We need a big two-handed bolt cutter, centre-cut, for site crews, scrap yards and rescue teams. They cut rod, chain and old bolts where there's no power, outdoors, in rain and grit. It has to get through 12 mm mild steel rod and 10 mm rod hardened to about 40 HRC. I want one person to do both with arms alone, so count on 600 N at each hand. Nothing may bend for good in the hard cut, even when somebody leans on it. The tips should open at least 20 mm to get round chain.

It travels in a vehicle locker, 1200 mm long and 300 mm wide inside, so it has to fit shut. Keep it under 10 kg. When the handles come together I want at least 60 mm clear between the grips, so gloved knuckles don't meet. The edges must close to within 0.3 mm along their whole length, or wire just folds between them. Edges wear and get reground, so the owner must be able to take up at least 2 mm at the tips, and fit new jaws, with ordinary spanners.

We'd make about 10,000 a year. This is a middle-priced tool: it should last, but every operation has to earn its place. We're a general hand-tool works. Casting, welding, machining, pressing, forging, moulding, heat treatment and coating are all available in house or close by, and we have the usual suppliers for bar, plate, tube, bearings and standard hardware.

## Design

**What the hard rod asks for**

I take the cutting force as three quarters of the rod's tensile strength times its area. At 40 HRC (about 1250 MPa), 10 mm rod needs 74 kN; 12 mm mild steel at 450 MPa needs 38 kN. Rod can run oversize, so I size the tool for 11 mm hard rod, which is 90 kN.

The rod can't sit right at the pivots, because something has to hold them together there. I put its centre 29 mm from the pivot line. A plain pair of levers with 800 mm handles would then need 74,000 × 29 / 800 = 2.7 kN at each hand, so I need two stages of leverage.

**Two jaws, two straps and a toggle**

In the first stage, each jaw is a lever with its edge on one side of its bolt and a 130 mm tail on the other. In the second, the handle heads form a toggle between the two tails. Spreading the handles draws the tails together and opens the edges; closing them forces the tails apart.

The jaws could share one bolt on the centre line. Each would then have to be halved to 8 mm there. At 90 kN on the edge the tail carries 90 × 29 / 130 = 20 kN, and both forces add at the bolt: 110 kN. On a 19.85 mm shank through 8 mm that is 690 MPa of bearing, in single shear. I give each jaw its own bolt instead, 70 mm apart between two straps. Bearing halves and the bolts work in double shear.

Two bolts bring a new problem. Straps, jaws and handles make five bodies on five hinges, which leaves one freedom too many: the straps can skew and one edge can slide past the other. A 10 mm roller, half in each jaw on the line of the bolts, acts as a single gear tooth. Forged teeth would do the same but need their flanks machined to shape; this way it is a bought roller and a bored notch in each jaw.

The toggle arms are 43.8 mm long. I lay the tool out with 1.4° left to close on each handle and the centre bolt 12.5 mm below the tail bolts. When the stop lugs meet it is still 11.5 mm short of the line, so the toggle can't pass centre. Opening ends when the tail eyes, 15 mm in radius, touch. Each handle has then swung about 55° and the tips stand about 28 mm apart.

With thick rod the handles are about 45° out, where the toggle is still weak: 800 / 38 = 21 to 1, times 130 / 29, is 94 to 1. Hard 11 mm rod takes 955 N, and I design for 1060 N with friction. Hard 10 mm rod takes about 870 N, which is over the 600 N limit. Longer tails don't help by themselves, since they must travel further and the toggle arms grow with them. A tool 1150 mm long would still need about 790 N. I keep the length at 1067 mm, so the second stage must change: teeth or cams on the handle heads, in place of the toggle, must push the tails with an even lever arm of 23 mm, for 870 × 23 / 38 = 527 N; the rest of the 600 N is for the rubbing of teeth or cams. This change holds up release: it isn't in the model that follows yet, and its strength, friction and machining cost, and a new place for the wear adjuster, have to be worked out.

**Carrying 110 kN through the head**

The jaws are 16 mm thick, drop forged in 42CrMo4 and symmetrical about the middle plane, so one forging serves both sides. The body is tempered to 40 HRC for toughness and the edge is induction hardened to 56 HRC, then ground to a 75° wedge with a 0.4 mm land. Forging asks for 5° of draft and stock on the ground faces.

The straps are 10 mm plate of the same steel, 44 mm wide. Each carries 55 kN over (44 − 20) × 10 mm², or 230 MPa. Laser cutting suits this plain outline. The holes are reamed 69.85 mm apart, not 70, so the bolts already bear on their loaded side and that play can't part the edges.

Each jaw bolt, taken as a loose pin, bends under 55 kN × 9 mm, which gives 645 MPa on the 19.85 mm shank. That calls for class 10.9. The shank ends 1.1 mm inside the rear strap, so the locknut sets the jaws' side play at 0.1 mm whatever the plates measure.

**Handles that don't bend**

Solid handles would be too heavy, so I use 32 × 3 mm tube on forged heads. Welding would soften both the hardened head and the cold-drawn tube. Instead the tube's end is pressed oval, 36 × 25 mm, driven over an 80 mm tang, swaged and dimpled. At the tang's end the moment is 1060 N × 628 mm on a section modulus of 1990 mm³: 335 MPa. Tube with a yield of 355 MPa leaves almost nothing. A 5 mm wall adds 1.8 kg and thins the tang. I specify cold-drawn, stress-relieved C45 with a yield of at least 470 MPa.

The heads are C45 forgings, quenched and tempered to 30 HRC. The left one is a fork whose single slot takes both the left jaw's tail and the right head's eye. The tubes lean out by 4.7°. Running straight down, their grips would all but touch when shut.

**Taking up wear**

An eccentric tail bolt could move the right tail, but 20 kN on 2.65 mm of throw is 53 N·m that friction would have to hold. I put a forged link between the right head and the right tail. It is riveted at its lower end, and an M10 push screw sets its angle. The cutting force presses the link onto that screw, and a lock bolt pulls it the same way. A 4° swing moves the tail 5.3 mm, which both jaws share: 5.3 × 64 / 130 = 2.6 mm at the tips. The heels stand 0.8 mm back, so reground edges can still meet.

**Bought parts and assembly**

I buy the roller, nuts, washers and lock bolt. The three toggle bolts are cold headed in the same dies. The grips are moulded TPE, stretched over the tubes.

Assembly runs in this order:
1. Drive, swage and dimple the tubes on their heads.
2. Rivet the link to the right head.
3. Join the heads with the centre bolt, then paint the handles.
4. Build the cutting head on the front strap: bolts, jaws, greased roller, rear strap. Run the nuts down until the jaws drag, then ease them 20°.
5. Slide the tails into fork and link and fit the tail bolts.
6. Fit the push screw and lock bolt, set the edges, push on the grips, make the first hard cuts, set the edges again and make a test cut.

**Against the brief**

- 12 mm mild steel by arms alone: met by calculation, about 470 N with friction.
- 10 mm hard rod by arms alone: missed, about 870 N against 600 N. One handle has to be braced while the user leans on the other, or two people cut. The handles stand nearly square to each other at that point, so whether one person's weight is enough is to be tested. When the rod snaps, whoever leans also goes down with the handle, so the even lever arm has to replace this way of cutting.
- Nothing bends in the hard cut: not shown for every piece. Tubes, tangs, bolts and strap sections pass by calculation. The tang sees 1060 × 712 / 1980 = 380 MPa at its shoulder, against roughly 650 MPa for C45 at 30 HRC. The toggle bolts see 10 kN × 8 mm / 208 mm³ = 385 MPa, against 640 MPa even in class 8.8. The push screw, with the lock bolt at its proof load, sees 20 × 76 / 44 + 34 × 13 / 44 = 45 kN against 55 kN. The jaw bodies, forged heads and link have yet to be worked out at their weakest sections. Local stresses at the rear strap's holes, at the roller notch, behind the hardened edge and in the link rivet's soft tenon come close to yield by estimate, and are to be tested; a piece that takes a set must be made thicker or harder. The push screw's crowned tip will bed slightly into its seat in the first hard cuts, so the edges then need setting again; the works must make those cuts before the tool is sold, which adds labour.
- Tips open 20 mm: met, about 28 mm. With the even lever arm, 55° (0.96 rad) on each handle moves each tail 23 × 0.96 = 22 mm, which still opens the tips 2 × 22 × 64 / 130 = 22 mm, to be confirmed once it is drawn.
- Locker: met, 1067 mm long and no more than 232 mm wide.
- Under 10 kg: met. My estimate is 8.7 kg, to be weighed.
- 60 mm between the grips: met, about 75 mm between the hanging eyes, the closest place.
- Edges within 0.3 mm: to be tested. Play in the pivots could open the tips to nearly 0.5 mm under load; setting the adjuster should bring that to about 0.1 mm.
- 2 mm of take-up at the tips: not shown yet. Of the 2.6 mm, setting the new tool can use 0.5 mm by estimate, which leaves about 2.1 mm for wear. The tolerances have to be added up, and the link needs more than 4° of swing if they leave less than 2 mm. Beside the straps the whole range is only about 0.9 mm, so heavy regrinding must keep the edge's angle in mind. All this is for the link; the adjuster that goes with the even lever arm still has to show its 2 mm.
- Ordinary spanners: met, with 13, 16, 18 and 24 mm hexagons.
- Rain and grit: to be tested. The blackened head needs oil.
- Built to last: not shown. Fatigue and edge wear have to be worked out for a number of cuts, which the works still has to name.
- Middle price: not costed. Tooling, parts and each operation have to be priced at 10,000 a year before release.

One more limit comes from the toggle, and instructions alone won't remove it. Near shut the toggle gives 800 / 11.5, or 70 to 1. There even 600 N, on something thin that won't break, would put 42 kN on the tail bolts. The push screw sits 44 mm up the link and the tail bolt 76 mm, so the screw would see 42 × 76 / 44 = 73 kN, and even in class 10.9 it yields at 58 mm² × 940 MPa = 55 kN. Beside the straps the jaw bolts would carry 42 + 42 × 130 / 29 = 230 kN, twice what they're sized for. With the even lever arm, 600 N puts only 600 × 800 / 23 = 21 kN on the tails, close to the 20 kN they're sized for. Somebody leaning with 1060 N would make that 37 kN, so the jaw bolts and the new second stage must still be checked for it.

design.py (build123d, millimetres) builds the pieces and their assembly, and ends with product, the parts list, where each made piece names the folder of its shop programs. Its other words: bodies: what moves as one, the first standing still; joins: how the copies of a body hold; joints: a tree, each at 0 in the pose drawn; after: joints that move first; holds_by: the pair that keeps a setting, or hand, or load; stops: copies that meet at the end of a range; loops: pins that close a linkage; order: each copy with the way it comes from, and how far; show: about six seconds of the product at work; stands: false if it is held, hung or bolted down; set: formed after fitting; comes_out: pulls right out; along: threaded on before the wire is fixed; yearly: how many are made in a year; spec: the ratings, loads, sizes and flows of such a product.

FILE: design.py
"""Centre-cut bolt cutter, 42 inch. Flat pieces are drawn in XY about their middle plane, +Z to the front."""

from math import acos, atan2, cos, degrees, hypot, radians, tan

from build123d import *


# Linkage
LENGTH = 1067
NOSE = 64  # jaw bolts to the tips
PIVOT_X = 35  # jaw bolts from the middle
TAIL_X, TAIL_DROP = 42, 130  # tail bolts from the middle, and below the jaw bolts
TOGGLE = 12.5  # centre bolt below the tail bolts
SPLAY = 4.7  # lean of link, tangs and upper tubes
LUG_ANGLE = 1.4  # what each handle has left to close
MOUTH = (44.5, -87.5)  # where the right tube begins, from the centre bolt
ARM, RISE = hypot(TAIL_X, TOGGLE), atan2(TOGGLE, TAIL_X)
AJAR = degrees((ARM * cos(RISE - radians(LUG_ANGLE)) - TAIL_X) / TAIL_DROP)  # what each jaw has left to close

# Forgings and fits
DRAFT, EDGE_R, BLEND_R = 5, 1.5, 2
JAW_BORE, PIVOT_BORE = 20, 13  # for shoulders over M16 and M10, paired as in ISO 7379
PLAY = 0.15  # off the bolts' shanks
JAW_T, SLOT_W, BOSS_T = 16, 16.3, 32

# Jaw, about its bolt, as it stands when the lugs touch
EDGE_GAP, LAND = 0.02, 0.4
EDGE_X = EDGE_GAP / 2 - PIVOT_X
EDGE_ROOT, RUN_OUT = 16, 3  # under the straps the bevels sweep out round this radius
HEEL_RELIEF, HEEL_TO, HEEL_L, HEEL_R = 0.8, EDGE_ROOT + 1, 20, 3  # the heels stand back, so that worn edges can still be closed
WEDGE, BACK_ANGLE, BEVEL_W, NOSE_DRAFT = 75, 25, 12.5, 15
FACETS = [(JAW_T / 2 - BEVEL_W * tan(radians(BACK_ANGLE)), BACK_ANGLE), (LAND / 2, WEDGE / 2)]  # height over the edge, and slope
TAIL = tuple(Vector(TAIL_X - PIVOT_X, -TAIL_DROP).rotate(Axis.Z, AJAR))[:2]
TAIL_R, TAIL_BLEND = 15, 4  # the eyes meet when the jaws are wide open
JAW_BACK, BACK_R, TIP_R = [(23, -5), (11, 36), (-21, NOSE)], 60, 8  # arc from the widest place to the tip
JAW_WAIST = [(-6, -TAIL_DROP), (17, -TAIL_DROP)]
PANEL_AT, PANEL_L, PANEL_W, PANEL_DEPTH, PANEL_DRAFT = (0.5, -65), 47, 16, 1.5, 15
ROLLER_D, ROLLER_L, NOTCH_D = 10, 16, 10.2  # DIN 5402 roller that keeps the jaws in step

# Straps and fasteners
STRAP_L, STRAP_W, STRAP_T, STRAP_R = 112, 44, 10, 2
STRAP_GAP = JAW_T + 0.1  # set by the locknuts: run down until the jaws drag, then eased by 20 degrees
STRAP_X = PIVOT_X - PLAY / 2  # the bolts already bear on the loaded side of its holes, so that their play can't part the edges
DOME_D, DOME_RIM, DOME_H = 25, 3, 5
NIB_TO, NIB_R, NIB_L = 11.7, 2.5, 7  # under the round head, which it keeps from turning
NIB_SEAT_TO = NIB_TO + 0.4  # a corner on the unloaded side of each strap hole
JAW_THREAD, JAW_SHANK, JAW_BOLT_L = 16, JAW_T + 2 * STRAP_T - 1, 62  # the shoulder ends inside the rear strap, so the nut takes up the plates' scatter
PIVOT_THREAD, PIVOT_SHANK, PIVOT_BOLT_L = 10, BOSS_T + 0.3, 48  # each nut draws its washer tight against the shoulder, clear of the forged cheeks
PITCH = {10: 1.5, 16: 2}  # ISO 261 coarse
POINT = {d: 0.6 * pitch for d, pitch in PITCH.items()}  # tips are chamfered to the thread's core, ISO 4753
PIVOT_HEX, LOCK_HEX, PUSH_HEX = (18, 7.5), (16, 6.4), (13, 5.3)  # across flats and height, ISO 4017; the M10 push screw has the head of an M8
NUT = {10: (16, 8.4, 11.4), 16: (24, 14.8, 19.6)}  # across flats, hexagon and whole height, ISO 7040
JAW_WASHER, PIVOT_WASHER, LOCK_WASHER = (17, 30, 3), (10.5, 20, 2), (10.5, 25, 4)  # bore, outside, thickness, ISO 7089 and DIN 7349
RIVET_HEAD = (14, 4.8)
RIVET_D, TENON_D, TENON_HEAD = 10, 8, (12, 3.5)  # only the tenon is upset
RIVET_PLAY, RIVET_RELIEF = 0.1, 0.2  # the head seats; the shoulder stands off the rear cheek by less than the tongue's side play
RIVET_BORE, TENON_BORE = RIVET_D + RIVET_PLAY, TENON_D + RIVET_PLAY

# Adjuster, about the link's rivet: +Y along the link, +X outward
LINK_L, LINK_W = 76, 30
LINK_T = BOSS_T
RIVET_SHANK = (LINK_T + SLOT_W) / 2 - RIVET_RELIEF
LINK_FLOOR = [(10.5, -6), (2, 59)]  # inside of the link's back
SCALLOP_AT, SCALLOP_L, SCALLOP_W, SCALLOP_R, SCALLOP_SLOPE = 45, 38, 4.5, 9, 40
ADJUST_THREAD = 10
ADJUST_PITCH = PITCH[ADJUST_THREAD]
TAP_DRILL = ADJUST_THREAD - ADJUST_PITCH
PUSH_AT, PUSH_L, LOCK_AT, LOCK_L = 44, 42, 13, 25
LOCK_SEAT, LOCK_SEAT_D, LOCK_CLEAR = 13.5, 28, 12  # spot-face and hole in the link
ROCKER_W, RELIEF_W, RELIEF_DEPTH = 4, 12, 1  # a rib across that seat keeps the washer square as the link swings
RELIEFS = [LOCK_AT + side * (ROCKER_W + RELIEF_W) / 2 for side in (-1, 1)]
PUSH_CROWN = 0.2  # of the push screw's oval point
PUSH_SEAT, LOCK_MOUTH, SEAT_D = -18.5, 5, 12  # spot-faces on the arm head
LOCK_TAP_END, LOCK_DRILL_END = -12, -15

# Tube and grip, from their mouths along -Y
TUBE_D, OVAL_W, OVAL_T, BLEND_L = 32, 36, 25, 95
TUBE_WALL = 3
UPPER_L, BEND_ANGLE, BEND_R, LOWER_L = 325, 1.5, 300, 436.5
SHOULDER_DRAFT = 3.5  # opens the seam between the tube and its head
ROOT_R = 2.5  # of the tang, and inside the tube's mouth, which is driven home on the shoulder
TANG_L, TANG_LEAD, TANG_DRAFT = 80, (3, 10), 7
DIMPLES, DIMPLE_R, DIMPLE_DEPTH = (24, 55), 8, 2.5  # in the rear of each tube
GRIP_BORE, GRIP_END = TUBE_D - 1.5, 4  # stretched 5 % over the tube
GRIP_LIP, GRIP_PITCH, GRIP_BEAD, GRIP_GROOVE = 5, 8, 6, 1
GRIP_RIBS = [36.5, 37, 38, 39, 39, 39, 39, 38.5, 38.5, 38, 38, 38, 38.5, 38.5, 39, 39.5, 40]
GRIP_L = GRIP_LIP + (len(GRIP_RIBS) - 2) * GRIP_PITCH + GRIP_BEAD
HANGER_AT, HANGER_R, HANGER_HOLE, HANGER_T = (-28, 9.5 - GRIP_L), 9, 8, 4

# Frames
UP = (Align.CENTER, Align.CENTER, Align.MIN)
FRONT, FLIP, OUTWARD = Rot(90, 0, 0), Rot(0, 180, 0), Rot(0, 90, 0)
LINK = Pos(TAIL_X, TOGGLE) * Rot(0, 0, SPLAY) * Pos(0, -LINK_L)
RIGHT_SOCKET = Pos(*MOUTH) * Rot(0, 0, SPLAY)
LEFT_SOCKET = Pos(-MOUTH[0], MOUTH[1]) * Rot(0, 0, -SPLAY)
GRIP = Pos(-BEND_R, -UPPER_L) * Rot(0, 0, -BEND_ANGLE) * Pos(BEND_R, GRIP_L - GRIP_END - LOWER_L)


def at(frame, x, y):
    """A point of a turned frame, in the piece's own plan."""
    return tuple((frame * Pos(x, y)).position)[:2]


# Handle heads, about the centre bolt; outlines are (x, y, corner radius)
WEB_T, FORK_T, ARM_T, TONGUE_T, EYE_T = 10, 28, OVAL_T, 15, JAW_T
LUG = [(y * tan(radians(LUG_ANGLE)), -y, 2.5) for y in (62.5, 75)]  # its face points at the centre bolt
THROAT = (25, -76, 11)  # under each lug
FORK_HOLES, BOSS_R = [(0, 0), (-TAIL_X, TOGGLE)], 15
FORK_OUTLINE = [(-53, TOGGLE, 0), (-54.5, -42, 300), (*at(LEFT_SOCKET, -OVAL_W / 2, -2), 0), (*at(LEFT_SOCKET, OVAL_W / 2, -2), 0),
                *((-x, y, r) for x, y, r in (THROAT, *LUG[::-1])),
                (-23.5, -62, 12), (-11, -19, 20), (0, -8, 0), (0, 8, 0), (-21, 8, 14), (-TAIL_X, TOGGLE + 8, 0)]
FORK_SLOPE = (-30, MOUTH[1] - 5)  # between these the rim thins to the tube
FORK_RECESS = [(-53, -80, 0), (-32, -81.5, 0), (-35, -110, 0), (10, -110, 0), (10, -19.5, 0), (-45, -17, 0)]
RECESS_SLOPE, RECESS_R = 42, 3
FIELD_AT, FIELD_W, FIELD_L, FIELD_DEPTH = (-30, -48), 13, 30, 0.3  # shallow field on the recess's floor
FORK_FACET = LEFT_SOCKET * Pos(-OVAL_W / 2, 0, 6) * Rot(13, -48, 0)  # eases the rim's corner into the oval
SLOT_FLOOR = [(-62, -0.5), (18, -22.5)]
EYE_R, EYE_PAD_R, RIVET_PAD_R = 14, 12, 8.5  # both pads are faced to the jaws' thickness
RIB_X, RIB_W, RIB_TOP, RIB_FOOT, RIB_DRAFT = -17, 12, 56.5, -14, 12  # rib and tongue lie about the link's rivet
ARM_RIB = [(RIB_X - RIB_W, RIB_TOP, 5), (RIB_X - RIB_W, -11, 20), (-22, -28, 0), (12.5, -28, 0), (12.5, RIB_FOOT, 0), (RIB_X, RIB_FOOT, 15), (RIB_X, RIB_TOP, 5)]
ARM_TONGUE = [(RIB_X - 4, -19, 0), (9, -19, 0), (9, 0, 20), (5, 23, 3), (RIB_X - 4, 23, 0)]
ARM_WEB = [(0, -5, 0), (6, -61, 2.5), *LUG, THROAT, (*at(RIGHT_SOCKET, -OVAL_W / 2, -2), 0), (*at(RIGHT_SOCKET, 0, -2), 0), (26, -68, 0), (20, -5, 0)]
ARM_NECK = [(-EYE_R, -EYE_R, 13), (3, -EYE_R, 10), (11, -9.5, 4), (*at(LINK, RIB_X - 0.5, 54), 0), (*at(LINK, RIB_X - 0.5, 79), 21), (-EYE_R, EYE_R, 13)]


def rounded(corners):
    """A face through corners (x, y, radius), given counter-clockwise."""
    with BuildSketch() as face:
        Polygon(*[c[:2] for c in corners], align=None)
        for x, y, r in corners:
            if r:
                fillet(face.vertices().sort_by_distance((x, y, 0))[0], r)
    return face.sketch


def drafted(plan, height, base=0, angle=DRAFT, radius=0):
    """A plan raised (or sunk) by height from z = base, narrowing by angle, its far edge rounded."""
    with BuildPart() as pad:
        with BuildSketch(Plane.XY.offset(base)):
            add(plan)
        extrude(amount=height)
        draft(pad.faces() - pad.faces().filter_by(Plane.XY), Plane.XY.offset(base), angle if height > 0 else -angle)
        if radius:
            fillet(pad.edges().group_by(Axis.Z)[-1 if height > 0 else 0], radius)
    return pad.part


def disc(radius, centre=(0, 0)):
    with BuildSketch() as face:
        with Locations(centre):
            Circle(radius)
    return face.sketch


def bevel(land, angle):
    """What one facet takes off the front of a jaw: it rises at angle from height land over the edge, and runs out in a cone."""
    rise, axis = tan(radians(angle)), EDGE_X - RUN_OUT
    with BuildPart() as wedge:
        with BuildSketch(Plane.XZ.offset(-EDGE_ROOT)) as section:
            Polygon((axis, land - RUN_OUT * rise), (EDGE_X + 20, land + 20 * rise), (axis, land + 20 * rise), align=None)
        extrude(amount=NOSE, dir=(0, 1, 0))
        revolve(section.sketch, Axis((axis, EDGE_ROOT, 0), (0, 0, -1)), 90)
    return wedge.part


def jaw_forging(stock=0):
    """The front half of the jaw as forged, with stock on its face and inner edge."""
    inner = EDGE_X - stock - JAW_T / 2 * tan(radians(DRAFT))
    with BuildPart() as half:
        with BuildSketch() as plan:
            with BuildLine():
                Polyline(JAW_BACK[-1], (inner, NOSE), (inner, NOTCH_D / 3), (EDGE_X, 0), *JAW_WAIST, JAW_BACK[0])
                ThreePointArc(*JAW_BACK)
            make_face()
            with Locations(TAIL):
                Circle(TAIL_R)
            fillet(plan.vertices().filter_by_position(Axis.Y, -TAIL_DROP, TAIL_R - TAIL_DROP), TAIL_BLEND)
            fillet(plan.vertices().sort_by_distance(JAW_BACK[-1])[0], TIP_R)
            fillet(plan.vertices().sort_by_distance(JAW_BACK[0])[0], BACK_R)
        extrude(amount=JAW_T / 2 + stock, taper=DRAFT)
        split(bisect_by=Plane(Pos(0, NOSE, 1) * Rot(90 + NOSE_DRAFT, 0, 0)))
        with BuildSketch(mode=Mode.PRIVATE) as panel:
            with Locations(PANEL_AT):
                SlotOverall(PANEL_L, PANEL_W, rotation=90)
        add(drafted(panel.sketch, -2 - PANEL_DEPTH, JAW_T / 2 + 2, PANEL_DRAFT, EDGE_R), mode=Mode.SUBTRACT)
    return half.part


def make_jaw():
    with BuildPart() as jaw:
        add(jaw_forging())
        for facet in FACETS:
            add(bevel(*facet), mode=Mode.SUBTRACT)
        mirror(about=Plane.XY)
        split(bisect_by=Plane.YZ.offset(EDGE_X))
        with BuildSketch():
            with Locations((EDGE_X + HEEL_RELIEF, HEEL_TO)):
                RectangleRounded(HEEL_L, HEEL_L, HEEL_R, align=Align.MAX)
        extrude(amount=JAW_T, both=True, mode=Mode.SUBTRACT)
        Hole(JAW_BORE / 2)
        with Locations(TAIL):
            Hole(PIVOT_BORE / 2)
        with Locations((-PIVOT_X, 0)):
            Hole(NOTCH_D / 2)
    return jaw.part


def nibbed(d, reach):
    """A circle drawn out along +X to a rounded nib."""
    lean = degrees(acos((d / 2 - NIB_R) / (reach - NIB_R)))
    heel, toe = Vector(d / 2, 0).rotate(Axis.Z, lean), Vector(NIB_R, 0).rotate(Axis.Z, lean) + (reach - NIB_R, 0)
    with BuildSketch() as face:
        with BuildLine():
            ThreePointArc(heel, (-d / 2, 0), (heel.X, -heel.Y))
            ThreePointArc(toe, (reach, 0), (toe.X, -toe.Y))
            mirror(Line(heel, toe), Plane.XZ)
        make_face()
    return face.sketch


def make_strap():
    with BuildPart() as strap:
        with BuildSketch() as plan:
            Circle(STRAP_L / 2)
            Rectangle(2 * STRAP_L, STRAP_W, mode=Mode.INTERSECT)
            fillet(plan.vertices().filter_by(lambda v: abs(v.Y) > 1), STRAP_R)
            with PolarLocations(STRAP_X, 2):
                add(nibbed(JAW_BORE, NIB_SEAT_TO), rotation=180, mode=Mode.SUBTRACT)
        extrude(amount=STRAP_T)
    return strap.part


def with_tang(half, socket):
    """A whole handle head from its front half: trimmed at the shoulder, with the spigot that takes the tube."""
    with BuildPart() as tang:  # fills the oval
        with BuildSketch(Plane.XZ.offset(-ROOT_R)):
            SlotOverall(OVAL_W - 2 * TUBE_WALL, OVAL_T - 2 * TUBE_WALL)
        extrude(amount=TANG_L + ROOT_R)
        tip = tang.faces().sort_by(Axis.Y)[0]
        chamfer(tip.edges(), *TANG_LEAD, reference=tip)
        for side in (1, -1):
            split(bisect_by=Plane(Pos(0, -TANG_L) * Rot(side * TANG_DRAFT - 90, 0, 0)))
        with dimples(-1):
            Sphere(DIMPLE_R + TUBE_WALL, mode=Mode.SUBTRACT)
    with BuildPart() as head:
        add(half)
        split(bisect_by=Plane(socket * Rot(-90 - SHOULDER_DRAFT, 0, 0)))
        mirror(about=Plane.XY)
        add(socket * tang.part)
        fillet(head.edges(Select.NEW), ROOT_R)
    return head.part


def dimples(rear):
    """Centres of the punches that dimple a tube on its side rear, +1 or -1 in Z."""
    return Locations(*[(0, -y, rear * (OVAL_T / 2 + DIMPLE_R - DIMPLE_DEPTH)) for y in DIMPLES])


def fork_forging():
    with BuildPart() as half:
        add(drafted(rounded(FORK_OUTLINE), FORK_T / 2))
        with BuildSketch(Plane.YZ):
            thick, thin = FORK_SLOPE
            Polygon((thick, FORK_T / 2), (thin, FORK_T / 2), (thin, OVAL_T / 2), align=None)
        extrude(amount=2 * TAIL_X, both=True, mode=Mode.SUBTRACT)
        rim = [edge for face in half.faces() if face.normal_at().Z > 0.9 for edge in face.edges()]
        fillet([edge for edge in rim if rim.count(edge) == 1], BLEND_R)
        with BuildPart(mode=Mode.SUBTRACT) as recess:
            top = FORK_T / 2 + 0.1
            add(drafted(rounded(FORK_RECESS), WEB_T / 2 - top, top, RECESS_SLOPE))
            fillet(recess.edges() - recess.edges().group_by(Axis.Z)[-1], RECESS_R)
        fillet(half.edges(Select.NEW), 1)
        with BuildSketch(Plane.XY.offset(WEB_T / 2)):
            with Locations(FIELD_AT):
                RectangleRounded(FIELD_W, FIELD_L, BLEND_R, rotation=-SPLAY)
        extrude(amount=-FIELD_DEPTH, taper=PANEL_DRAFT, mode=Mode.SUBTRACT)
        split(bisect_by=Plane(FORK_FACET), keep=Keep.BOTTOM)
        for centre in FORK_HOLES:
            add(drafted(disc(BOSS_R, centre), BOSS_T / 2, radius=EDGE_R))
    return with_tang(half.part, LEFT_SOCKET)


def make_fork_head():
    with BuildPart() as head:
        add(fork_forging())
        with BuildSketch():
            Polygon(*SLOT_FLOOR, (SLOT_FLOOR[1][0], 40), (SLOT_FLOOR[0][0], 40), align=None)
        extrude(amount=SLOT_W / 2, both=True, mode=Mode.SUBTRACT)
        with Locations(*FORK_HOLES):
            Hole(PIVOT_BORE / 2)
    return head.part


def arm_forging(stock=0):
    with BuildPart() as half:
        add(drafted(rounded(ARM_WEB), WEB_T / 2, radius=EDGE_R))
        add(LINK * drafted(rounded(ARM_RIB), ARM_T / 2, angle=RIB_DRAFT, radius=BLEND_R))
        fillet(half.edges(Select.NEW).group_by(Axis.Z)[-1].sort_by(SortBy.LENGTH)[-1], BLEND_R)
        add(drafted(rounded(ARM_NECK), TONGUE_T / 2, radius=EDGE_R))
        add(LINK * drafted(rounded(ARM_TONGUE), TONGUE_T / 2, radius=EDGE_R))
        fillet(half.edges(Select.NEW).group_by(Axis.Z)[-1], BLEND_R)
        add(drafted(disc(EYE_PAD_R), EYE_T / 2 + stock))
        add(LINK * drafted(disc(RIVET_PAD_R), EYE_T / 2 + stock))
    return with_tang(half.part, RIGHT_SOCKET)


def make_arm_head():
    with BuildPart() as head:
        add(arm_forging())
        Hole(PIVOT_BORE / 2)
        with Locations(LINK):
            Hole(RIVET_BORE / 2)
        with Locations(LINK * Pos(PUSH_SEAT, PUSH_AT) * OUTWARD, LINK * Pos(LOCK_MOUTH, LOCK_AT) * OUTWARD):
            Cylinder(SEAT_D / 2, 5, align=UP, mode=Mode.SUBTRACT)
        with Locations(LINK * Pos(LOCK_TAP_END, LOCK_AT) * OUTWARD):
            Cylinder(ADJUST_THREAD / 2, LINK_W, align=UP, mode=Mode.SUBTRACT)
        with Locations(LINK * Pos(LOCK_DRILL_END, LOCK_AT) * OUTWARD):
            Cylinder(TAP_DRILL / 2, LINK_W, align=UP, mode=Mode.SUBTRACT)
    return head.part


def link_forging():
    with BuildPart() as link:
        with BuildSketch():
            SlotCenterPoint((0, LINK_L / 2), (0, 0), LINK_W)
        extrude(amount=LINK_T / 2, taper=DRAFT)
        fillet(link.edges().group_by(Axis.Z)[-1], EDGE_R)
        with BuildSketch(Plane.XY.offset(LINK_T / 2)):  # bevel beside the push screw
            with Locations((LINK_W / 2 - SCALLOP_W, SCALLOP_AT)):
                RectangleRounded(LINK_W, SCALLOP_L, SCALLOP_R, align=(Align.MIN, Align.CENTER))
        extrude(amount=-1.5 * SCALLOP_W, taper=SCALLOP_SLOPE, mode=Mode.SUBTRACT)
        mirror(about=Plane.XY)
    return link.part


def make_link():
    with BuildPart() as link:
        add(link_forging())
        with BuildSketch():  # the slot leaves only the back between the cheeks
            low, high = LINK_FLOOR
            SlotCenterPoint((0, LINK_L / 2), (0, 0), 2 * LINK_W)
            Polygon(high, low, (LINK_W, low[1]), (LINK_W, high[1]), align=None, mode=Mode.SUBTRACT)
        extrude(amount=SLOT_W / 2, both=True, mode=Mode.SUBTRACT)
        Hole(TENON_BORE / 2)
        Cylinder(RIVET_BORE / 2, LINK_T, align=UP, mode=Mode.SUBTRACT)
        with Locations((0, LINK_L)):
            Hole(PIVOT_BORE / 2)
        with Locations(Pos(LOCK_SEAT, LOCK_AT) * OUTWARD):
            Cylinder(LOCK_SEAT_D / 2, 5, align=UP, mode=Mode.SUBTRACT)
            Hole(LOCK_CLEAR / 2, LOCK_SEAT)
        with BuildSketch(Plane.YZ.offset(LOCK_SEAT - RELIEF_DEPTH)):
            with Locations(*[(y, 0) for y in RELIEFS]):
                SlotOverall(LOCK_SEAT_D, RELIEF_W, rotation=90)
        extrude(amount=5, mode=Mode.SUBTRACT)
        with Locations(Pos(LOCK_SEAT, PUSH_AT) * OUTWARD):
            Hole(ADJUST_THREAD / 2, LOCK_SEAT)
    return link.part


def tube_path(start):
    with BuildLine() as path:
        Line((0, -start), (0, -UPPER_L))
        bend = JernArc((0, -UPPER_L), (0, -1), BEND_R, -BEND_ANGLE)
        PolarLine(bend @ 1, LOWER_L, direction=bend % 1)
    return path.line


def tube_body(inset):
    """The tube's outside, or its bore: oval over the tang, blending into the round."""
    with BuildPart() as body:
        with BuildSketch(Plane.XZ.offset(TANG_L)) as oval:
            SlotOverall(OVAL_W - 2 * inset, OVAL_T - 2 * inset)
        with BuildSketch(Plane.XZ.offset(TANG_L + BLEND_L)) as ring:
            with BuildLine():
                for start, size in ((-75, 150), (75, 30), (105, 150), (255, 30)):
                    CenterArc((0, 0), TUBE_D / 2 - inset, start, size)
            make_face()
        loft()
        extrude(body.faces().sort_by(Axis.Y)[-1], TANG_L)
        sweep(body.faces().sort_by(Axis.Y)[0], tube_path(TANG_L + BLEND_L))
    return body.part

def make_tube(rear):
    """rear: the side, +1 or -1 in Z, that is dimpled into the tang."""
    with BuildPart() as bore:
        add(tube_body(TUBE_WALL))
        with dimples(rear):
            Sphere(DIMPLE_R + TUBE_WALL, mode=Mode.SUBTRACT)
    with BuildPart() as tube:
        add(tube_body(0))
        with dimples(rear):
            Sphere(DIMPLE_R, mode=Mode.SUBTRACT)
        add(bore.part, mode=Mode.SUBTRACT)
        fillet(tube.faces().sort_by(Axis.Y)[-1].inner_wires()[0].edges(), ROOT_R)
    return tube.part


def make_left_tube():
    return make_tube(1)


def make_right_tube():
    return make_tube(-1)

def grip_outside():
    steps = [0, *(-GRIP_LIP - k * GRIP_PITCH for k in range(len(GRIP_RIBS) - 1)), -GRIP_L]
    roots = [min(pair) / 2 - GRIP_GROOVE for pair in zip(GRIP_RIBS[:1] + GRIP_RIBS, GRIP_RIBS + GRIP_RIBS[-1:])]
    with BuildPart() as grip:
        with BuildSketch():
            with BuildLine():
                for k, d in enumerate(GRIP_RIBS):
                    ThreePointArc((roots[k], steps[k]), (d / 2, (steps[k] + steps[k + 1]) / 2), (roots[k + 1], steps[k + 1]))
                Polyline((roots[-1], -GRIP_L), (0, -GRIP_L), (0, 0), (roots[0], 0))
            make_face()
        revolve(axis=Axis.Y)
        with BuildPart() as hanger:
            with BuildSketch():
                SlotCenterPoint((HANGER_AT[0] / 2, HANGER_AT[1]), HANGER_AT, 2 * HANGER_R)
                with Locations(HANGER_AT):
                    Circle(HANGER_HOLE / 2, mode=Mode.SUBTRACT)
            extrude(amount=HANGER_T / 2, both=True)
            fillet(hanger.faces().filter_by(Plane.XY).edges(), 1)
    return grip.part


def make_grip():
    with BuildPart() as grip:
        add(grip_outside())
        with BuildSketch(Plane.XZ):
            Circle(GRIP_BORE / 2)
        extrude(amount=GRIP_L - GRIP_END, mode=Mode.SUBTRACT)
    return grip.part


def turned(profile):
    """A solid of revolution about Z through (r, z)."""
    with BuildPart() as solid:
        with BuildSketch(Plane.XZ):
            Polygon(*profile, align=None)
        revolve()
    return solid.part


def chamfered(flats, height, both=False):
    """Profile round a hexagon whose corners are chamfered at 30 degrees, on top or at both ends."""
    r, corner = flats / 2 - 0.2, flats / 2 / cos(radians(30)) + 0.2
    drop = (corner - r) * tan(radians(30))
    return [(0, 0), (r, 0), (corner, drop * both), (corner, height - drop), (r, height), (0, height)]


def hexagon(flats, height, both=False):
    with BuildPart() as head:
        with BuildSketch():
            RegularPolygon(flats / 2, 6, major_radius=False)
        extrude(amount=height)
        add(turned(chamfered(flats, height, both)), mode=Mode.INTERSECT)
    return head.part


def shank(d, plain, thread, length):
    """Profile of a shoulder and the chamfered thread beyond it, from the head down."""
    return [(d / 2, -plain), (thread / 2, -plain), (thread / 2, POINT[thread] - length), (thread / 2 - POINT[thread], -length), (0, -length)]


def make_jaw_bolt():
    d = JAW_BORE - PLAY
    with BuildPart() as bolt:
        with BuildSketch(Plane.XZ):
            with BuildLine():
                TangentArc((0, DOME_H), (DOME_D / 2, DOME_RIM), tangent=(1, 0))
                Polyline((DOME_D / 2, DOME_RIM), (DOME_D / 2, 0), (d / 2, 0), *shank(d, JAW_SHANK, JAW_THREAD, JAW_BOLT_L), (0, DOME_H))
            make_face()
        revolve()
        extrude(nibbed(d, NIB_TO), NIB_L, dir=(0, 0, -1))
    return bolt.part


def make_pivot_bolt():
    d = PIVOT_BORE - PLAY
    with BuildPart() as bolt:
        add(hexagon(*PIVOT_HEX))
        add(turned([(0, 0), (d / 2, 0), *shank(d, PIVOT_SHANK, PIVOT_THREAD, PIVOT_BOLT_L)]))
    return bolt.part


def make_push_screw():
    r, point = ADJUST_THREAD / 2, POINT[ADJUST_THREAD]
    with BuildPart() as screw:
        add(hexagon(*PUSH_HEX))
        with BuildSketch(Plane.XZ):
            with BuildLine():
                tip = TangentArc((0, -PUSH_L), (r - point, PUSH_CROWN - PUSH_L), tangent=(1, 0))
                Polyline(tip @ 1, (r, point + PUSH_CROWN - PUSH_L), (r, 0), (0, 0), tip @ 0)
            make_face()
        revolve()
    return screw.part


def make_lock_bolt():
    r = ADJUST_THREAD / 2
    with BuildPart() as bolt:
        add(hexagon(*LOCK_HEX, both=True))
        add(turned([(0, 0), (r, 0), (r, 0.6 - LOCK_L), (r - 0.6, -LOCK_L), (0, -LOCK_L)]))
    return bolt.part


def make_locknut(thread):
    flats, height, whole = NUT[thread]
    with BuildPart() as nut:
        add(hexagon(flats, height, both=True))
        with Locations((0, 0, height)):
            Cone(0.47 * flats, 0.4 * flats, whole - height, align=UP)
        Hole(thread / 2)
    return nut.part


def make_washer(bore, outside, thickness):
    with BuildPart() as washer:
        Cylinder(outside / 2, thickness, align=UP)
        Hole(bore / 2)
    return washer.part


def make_link_rivet():
    (d, h), (tail_d, tail_h), shoulder = RIVET_HEAD, TENON_HEAD, -RIVET_SHANK
    with BuildPart() as rivet:
        with BuildSketch(Plane.XZ):
            with BuildLine():
                TangentArc((0, h), (d / 2, 0), tangent=(1, 0))
                Polyline((d / 2, 0), (RIVET_D / 2, 0), (RIVET_D / 2, shoulder), (TENON_D / 2, shoulder), (TENON_D / 2, -LINK_T), (tail_d / 2, -LINK_T))
                TangentArc((0, -LINK_T - tail_h), (tail_d / 2, -LINK_T), tangent=(1, 0))
                Line((0, -LINK_T - tail_h), (0, h))
            make_face()
        revolve()
    return rivet.part


def make_roller():
    with BuildPart() as roller:
        Cylinder(ROLLER_D / 2, ROLLER_L)
        fillet(roller.edges().filter_by(GeomType.CIRCLE), 0.5)
    return roller.part


HEAD = Pos(0, 0, LENGTH - NOSE) * FRONT
HANDLES = HEAD * Pos(0, -TAIL_DROP - TOGGLE)
ADJUSTER = HANDLES * LINK
JAW_BOLTS = [HEAD * Pos(side * PIVOT_X, 0) for side in (-1, 1)]
LEFT_TAIL, RIGHT_TAIL = (HANDLES * Pos(side * TAIL_X, TOGGLE) for side in (-1, 1))
STRAP_FACE = STRAP_GAP / 2 + STRAP_T
SHOULDER = FLIP * Pos(0, 0, PIVOT_SHANK - BOSS_T / 2)

if __name__ == "__main__":
    jaw, strap, grip, jaw_bolt, pivot_bolt = make_jaw(), make_strap(), make_grip(), make_jaw_bolt(), make_pivot_bolt()
    jaw_washer, jaw_nut = make_washer(*JAW_WASHER), make_locknut(JAW_THREAD)
    pivot_washer, pivot_nut = make_washer(*PIVOT_WASHER), make_locknut(PIVOT_THREAD)
    assembly = Compound(children=[
        JAW_BOLTS[0] * FLIP * Rot(0, 0, -AJAR) * jaw,  # Jaw-1
        JAW_BOLTS[1] * Rot(0, 0, -AJAR) * jaw,  # Jaw-2
        HEAD * make_roller(),  # Roller-1
        *[HEAD * turn * Pos(0, 0, STRAP_GAP / 2) * strap for turn in (Rot(), FLIP)],  # Strap
        *[place * Pos(0, 0, STRAP_FACE) * Rot(0, 0, turn) * jaw_bolt for place, turn in zip(JAW_BOLTS, (0, 180))],  # Jaw bolt
        *[place * FLIP * Pos(0, 0, STRAP_FACE) * jaw_washer for place in JAW_BOLTS],  # Jaw washer
        *[place * FLIP * Pos(0, 0, STRAP_FACE + JAW_WASHER[2]) * jaw_nut for place in JAW_BOLTS],  # Jaw nut
        HANDLES * make_fork_head(),  # Fork head-1
        HANDLES * make_arm_head(),  # Arm head-1
        HANDLES * Pos(0, 0, BOSS_T / 2) * Rot(0, 0, 10) * pivot_bolt,  # Centre bolt-1
        HANDLES * SHOULDER * pivot_washer,  # Centre washer-1
        HANDLES * SHOULDER * Pos(0, 0, PIVOT_WASHER[2]) * pivot_nut,  # Centre nut-1
        LEFT_TAIL * Pos(0, 0, BOSS_T / 2) * Rot(0, 0, 10) * pivot_bolt,  # Tail bolt-1
        RIGHT_TAIL * Pos(0, 0, LINK_T / 2) * Rot(0, 0, -10) * pivot_bolt,  # Tail bolt-2
        *[place * SHOULDER * pivot_washer for place in (LEFT_TAIL, RIGHT_TAIL)],  # Tail washer
        *[place * SHOULDER * Pos(0, 0, PIVOT_WASHER[2]) * pivot_nut for place in (LEFT_TAIL, RIGHT_TAIL)],  # Tail nut
        ADJUSTER * make_link(),  # Link-1
        ADJUSTER * Pos(0, 0, LINK_T / 2) * make_link_rivet(),  # Link rivet-1
        ADJUSTER * Pos(PUSH_SEAT + PUSH_L, PUSH_AT) * OUTWARD * Rot(0, 0, 30) * make_push_screw(),  # Push screw-1
        ADJUSTER * Pos(LOCK_SEAT, LOCK_AT) * OUTWARD * make_washer(*LOCK_WASHER),  # Lock washer-1
        ADJUSTER * Pos(LOCK_SEAT + LOCK_WASHER[2], LOCK_AT) * OUTWARD * make_lock_bolt(),  # Lock bolt-1
        HANDLES * LEFT_SOCKET * FLIP * make_left_tube(),  # Left tube-1
        HANDLES * RIGHT_SOCKET * make_right_tube(),  # Right tube-1
        *[HANDLES * socket * GRIP * grip for socket in (LEFT_SOCKET * FLIP, RIGHT_SOCKET)],  # Grip
    ])


def spot(place):
    return list(place.position)


def way(place, x, y):
    return list((place * Pos(x, y)).position - place.position)


def male(d, start, length):
    """A bolt's rolled thread, which stops a pitch short of the shoulder at start."""
    return [{"male": True, "d": d, "pitch": PITCH[d], "from": [0, 0, -start - PITCH[d]], "to": [0, 0, -length]}]


SHUT = -2 * LUG_ANGLE
OPEN = 2 * degrees(acos(TAIL_R / ARM) - RISE)  # the jaws' tails meet
SWING = 4  # of the link; it closes the tips by 2.6, for play and wear
SLACKEN = 360 / ADJUST_PITCH * (LOCK_AT + ROCKER_W) * tan(radians(SWING))
TAKE_UP = 360 / ADJUST_PITCH * PUSH_AT * tan(radians(SWING))
LOCK_OUT = 360 / ADJUST_PITCH * (LOCK_L + LOCK_MOUTH - LOCK_SEAT - LOCK_WASHER[2] + 1)
PUSH_OUT = 360 / ADJUST_PITCH * (PUSH_SEAT - LINK_W / 2 - 1)
AXIS, FORE, AFT = [0, -1, 0], [0, -1, 0], [0, 1, 0]
OUT = way(ADJUSTER, 1, 0)
RED, BLACK = "#c41e28 paint", "blackened steel"  # the handles are painted as one, after swaging, riveting and bolting
ALLOY, BOLT_STEEL, TUBE_STEEL = "alloy steel 42CrMo4", "bolt steel 23MnB4", "steel C45"  # the tube is bought cold drawn and stress relieved, yield 470 MPa or more

product = {
    "name": "Bolt cutter, 42 inch",
    "yearly": 10000,
    "stands": False,
    "pieces": {
        "Jaw": {"folder": "jaw", "material": ALLOY, "finish": BLACK},
        "Strap": {"folder": "strap", "material": ALLOY, "finish": BLACK},
        "Jaw bolt": {"folder": "jaw_bolt", "material": BOLT_STEEL, "finish": BLACK, "threads": male(JAW_THREAD, JAW_SHANK, JAW_BOLT_L)},
        "Fork head": {"folder": "fork_head", "material": "steel C45", "finish": RED},
        "Arm head": {"folder": "arm_head", "material": "steel C45", "finish": RED},
        "Link": {"folder": "link", "material": "steel C45", "finish": RED,
                 "threads": [{"male": False, "d": ADJUST_THREAD, "pitch": ADJUST_PITCH, "from": [LINK_W / 2, PUSH_AT, 0], "to": [4, PUSH_AT, 0]}]},
        "Tail bolt": {"folder": "tail_bolt", "material": BOLT_STEEL, "finish": BLACK, "threads": male(PIVOT_THREAD, PIVOT_SHANK, PIVOT_BOLT_L)},
        "Centre bolt": {"folder": "centre_bolt", "material": BOLT_STEEL, "finish": RED, "threads": male(PIVOT_THREAD, PIVOT_SHANK, PIVOT_BOLT_L)},
        "Push screw": {"folder": "push_screw", "material": BOLT_STEEL, "finish": BLACK, "threads": male(ADJUST_THREAD, 0, PUSH_L)},
        "Link rivet": {"folder": "link_rivet", "material": BOLT_STEEL, "finish": RED, "set": True},
        "Left tube": {"folder": "left_tube", "material": TUBE_STEEL, "finish": RED, "set": True},
        "Right tube": {"folder": "right_tube", "material": TUBE_STEEL, "finish": RED, "set": True},
        "Grip": {"folder": "grip", "material": "TPE", "finish": "black rubber"},
        "Roller": {"bought": "cylindrical roller 10 x 16, DIN 5402, 60 HRC", "material": "bearing steel 100Cr6", "finish": "steel"},
        "Jaw washer": {"bought": "ISO7089 M16", "finish": BLACK},
        "Jaw nut": {"bought": "ISO7040 M16", "finish": BLACK},
        "Tail washer": {"bought": "ISO7089 M10", "finish": BLACK},
        "Tail nut": {"bought": "ISO7040 M10", "finish": BLACK},
        "Centre washer": {"bought": "ISO7089 M10", "finish": RED},
        "Centre nut": {"bought": "ISO7040 M10", "finish": RED},
        "Lock bolt": {"bought": "ISO4017 M10x25", "finish": BLACK},  # class 8.8
        "Lock washer": {"bought": "heavy washer 10.5 x 25 x 4, DIN 7349", "material": "mild steel S235", "finish": BLACK},
    },
    "bodies": {
        "straps": ["Strap-1", "Strap-2"],
        "left jaw": ["Jaw-1", "Roller-1"],  # the roller lies free between the two notches
        "right jaw": ["Jaw-2"],
        "left handle": ["Fork head-1", "Left tube-1", "Grip-1", "Tail bolt-1", "Tail washer-1", "Tail nut-1", "Centre bolt-1", "Centre washer-1", "Centre nut-1"],
        "right handle": ["Arm head-1", "Right tube-1", "Grip-2"],
        "link": ["Link-1", "Link rivet-1", "Tail bolt-2", "Tail washer-2", "Tail nut-2"],
        "push screw": ["Push screw-1"],
        "lock bolt": ["Lock bolt-1", "Lock washer-1"],  # the washer is loose on its bolt
    },
    "joins": [["Left tube-1", "Fork head-1", "crimp"], ["Right tube-1", "Arm head-1", "crimp"],
              ["Grip-1", "Left tube-1", "press"], ["Grip-2", "Right tube-1", "press"], ["Link rivet-1", "Link-1", "stake"]],
    "joints": [
        {"name": "left jaw", "type": "hinge", "on": "straps", "moves": "left jaw", "at": spot(JAW_BOLTS[0]), "axis": AXIS},
        {"name": "right jaw", "type": "hinge", "on": "straps", "moves": "right jaw", "at": spot(JAW_BOLTS[1]), "axis": AXIS},
        {"name": "left tail", "type": "hinge", "on": "left jaw", "moves": "left handle", "at": spot(LEFT_TAIL), "axis": AXIS},
        {"name": "handles", "type": "hinge", "on": "left handle", "moves": "right handle", "at": spot(HANDLES), "axis": AXIS, "range": [SHUT, OPEN],
         "after": {"link": 0}, "holds_by": "hand"},
        {"name": "lock bolt", "type": "screw", "on": "right handle", "moves": "lock bolt", "at": spot(ADJUSTER * Pos(0, LOCK_AT)), "axis": OUT,
         "pitch": ADJUST_PITCH, "range": [0, LOCK_OUT], "comes_out": True, "holds_by": ["Lock washer-1", "Link-1"]},
        # with the push screw backed off the link also swings a degree inward, which widens the gap
        {"name": "link", "type": "hinge", "on": "right handle", "moves": "link", "at": spot(ADJUSTER), "axis": AFT, "range": [0, SWING],
         "after": {"lock bolt": SLACKEN, "handles": 40}, "holds_by": ["Link-1", "Lock washer-1"]},
        {"name": "push screw", "type": "screw", "on": "link", "moves": "push screw", "at": spot(ADJUSTER * Pos(0, PUSH_AT)), "axis": way(ADJUSTER, -1, 0),
         "pitch": ADJUST_PITCH, "range": [PUSH_OUT, TAKE_UP], "comes_out": True,
         "after": {"lock bolt": SLACKEN, "handles": 40, "link": SWING}, "holds_by": ["Push screw-1", "Arm head-1"]},
    ],
    "loops": [
        {"between": ["link", "right jaw"], "at": spot(RIGHT_TAIL), "axis": AXIS},
        {"between": ["right jaw", "left jaw"], "type": "slot", "at": spot(HEAD), "axis": AXIS, "along": [1, 0, 0]},  # the roller in its notch
    ],
    "stops": [{"joint": "handles", "at": SHUT, "between": ["Fork head-1", "Arm head-1"]},
              {"joint": "handles", "at": OPEN, "between": ["Jaw-1", "Jaw-2"]},
              {"joint": "link", "at": 0, "between": ["Push screw-1", "Arm head-1"]},
              {"joint": "link", "at": SWING, "between": ["Link-1", "Lock bolt-1"]}],
    "order": [
        {"put": ["Arm head-1"]},
        {"put": ["Right tube-1"], "from": way(ADJUSTER, 0, -1), "travel": TANG_L + 10},
        {"put": ["Link-1"], "from": OUT, "travel": 40},
        {"put": ["Link rivet-1"], "from": FORE, "travel": 45},
        {"group": "left handle", "steps": [{"put": ["Fork head-1"]}, {"put": ["Left tube-1"], "from": way(HANDLES * LEFT_SOCKET, 0, -1), "travel": TANG_L + 10}]},
        {"put": ["@left handle"], "from": [-1, 0, 0], "travel": 50},
        {"put": ["Centre bolt-1"], "from": FORE, "travel": 60},
        {"put": ["Centre washer-1"], "from": AFT, "travel": 25},
        {"put": ["Centre nut-1"], "from": AFT, "travel": 25},
        {"group": "cutting head", "steps": [
            {"put": ["Strap-1"]},
            {"put": ["Jaw bolt-1", "Jaw bolt-2"], "from": FORE, "travel": 70},
            {"put": ["Jaw-1"], "from": AFT, "travel": 60},
            {"put": ["Jaw-2"], "from": AFT, "travel": 60},
            {"put": ["Roller-1"], "from": AFT, "travel": 25},
            {"put": ["Strap-2"], "from": AFT, "travel": 45},
            {"put": ["Jaw washer-1", "Jaw washer-2"], "from": AFT, "travel": 35},
            {"put": ["Jaw nut-1", "Jaw nut-2"], "from": AFT, "travel": 30}]},
        {"put": ["@cutting head"], "from": [0, 0, 1], "travel": 45},
        {"put": ["Tail bolt-1", "Tail bolt-2"], "from": FORE, "travel": 60},
        {"put": ["Tail washer-1", "Tail washer-2"], "from": AFT, "travel": 25},
        {"put": ["Tail nut-1", "Tail nut-2"], "from": AFT, "travel": 25},
        {"put": ["Push screw-1"], "from": OUT, "travel": 45},
        {"put": ["Lock washer-1"], "from": OUT, "travel": 20},
        {"put": ["Lock bolt-1"], "from": OUT, "travel": 35},
        {"put": ["Grip-1"], "from": way(HANDLES * LEFT_SOCKET * FLIP * GRIP, 0, -1), "travel": 140},
        {"put": ["Grip-2"], "from": way(HANDLES * RIGHT_SOCKET * GRIP, 0, -1), "travel": 140},
    ],
    "spec": {
        "size": [232, None, LENGTH], "grams": 8700,
        "work": [{"drive": "handles", "by": "arm", "out": "right jaw", "travel": 11, "newtons": 17800 * 50},  # light work, near the tips
                 # the rated cut, 11 mm rod at 40 HRC close to the straps, is more than arms alone give: one handle is braced and the user leans on the other
                 {"drive": "handles", "by": "arm", "out": "right jaw", "travel": 11, "newtons": 90000 * 29}],
        "loads": [{"joint": "handles", "newtons": 1060}],  # the most that the rated cut takes at the grips
    },
    "show": [{"move": {"handles": angle, "link": 0}, "seconds": seconds} for angle, seconds in ((100, 2), (55, 1), (SHUT, 2.5), (0, 0.5))],
}
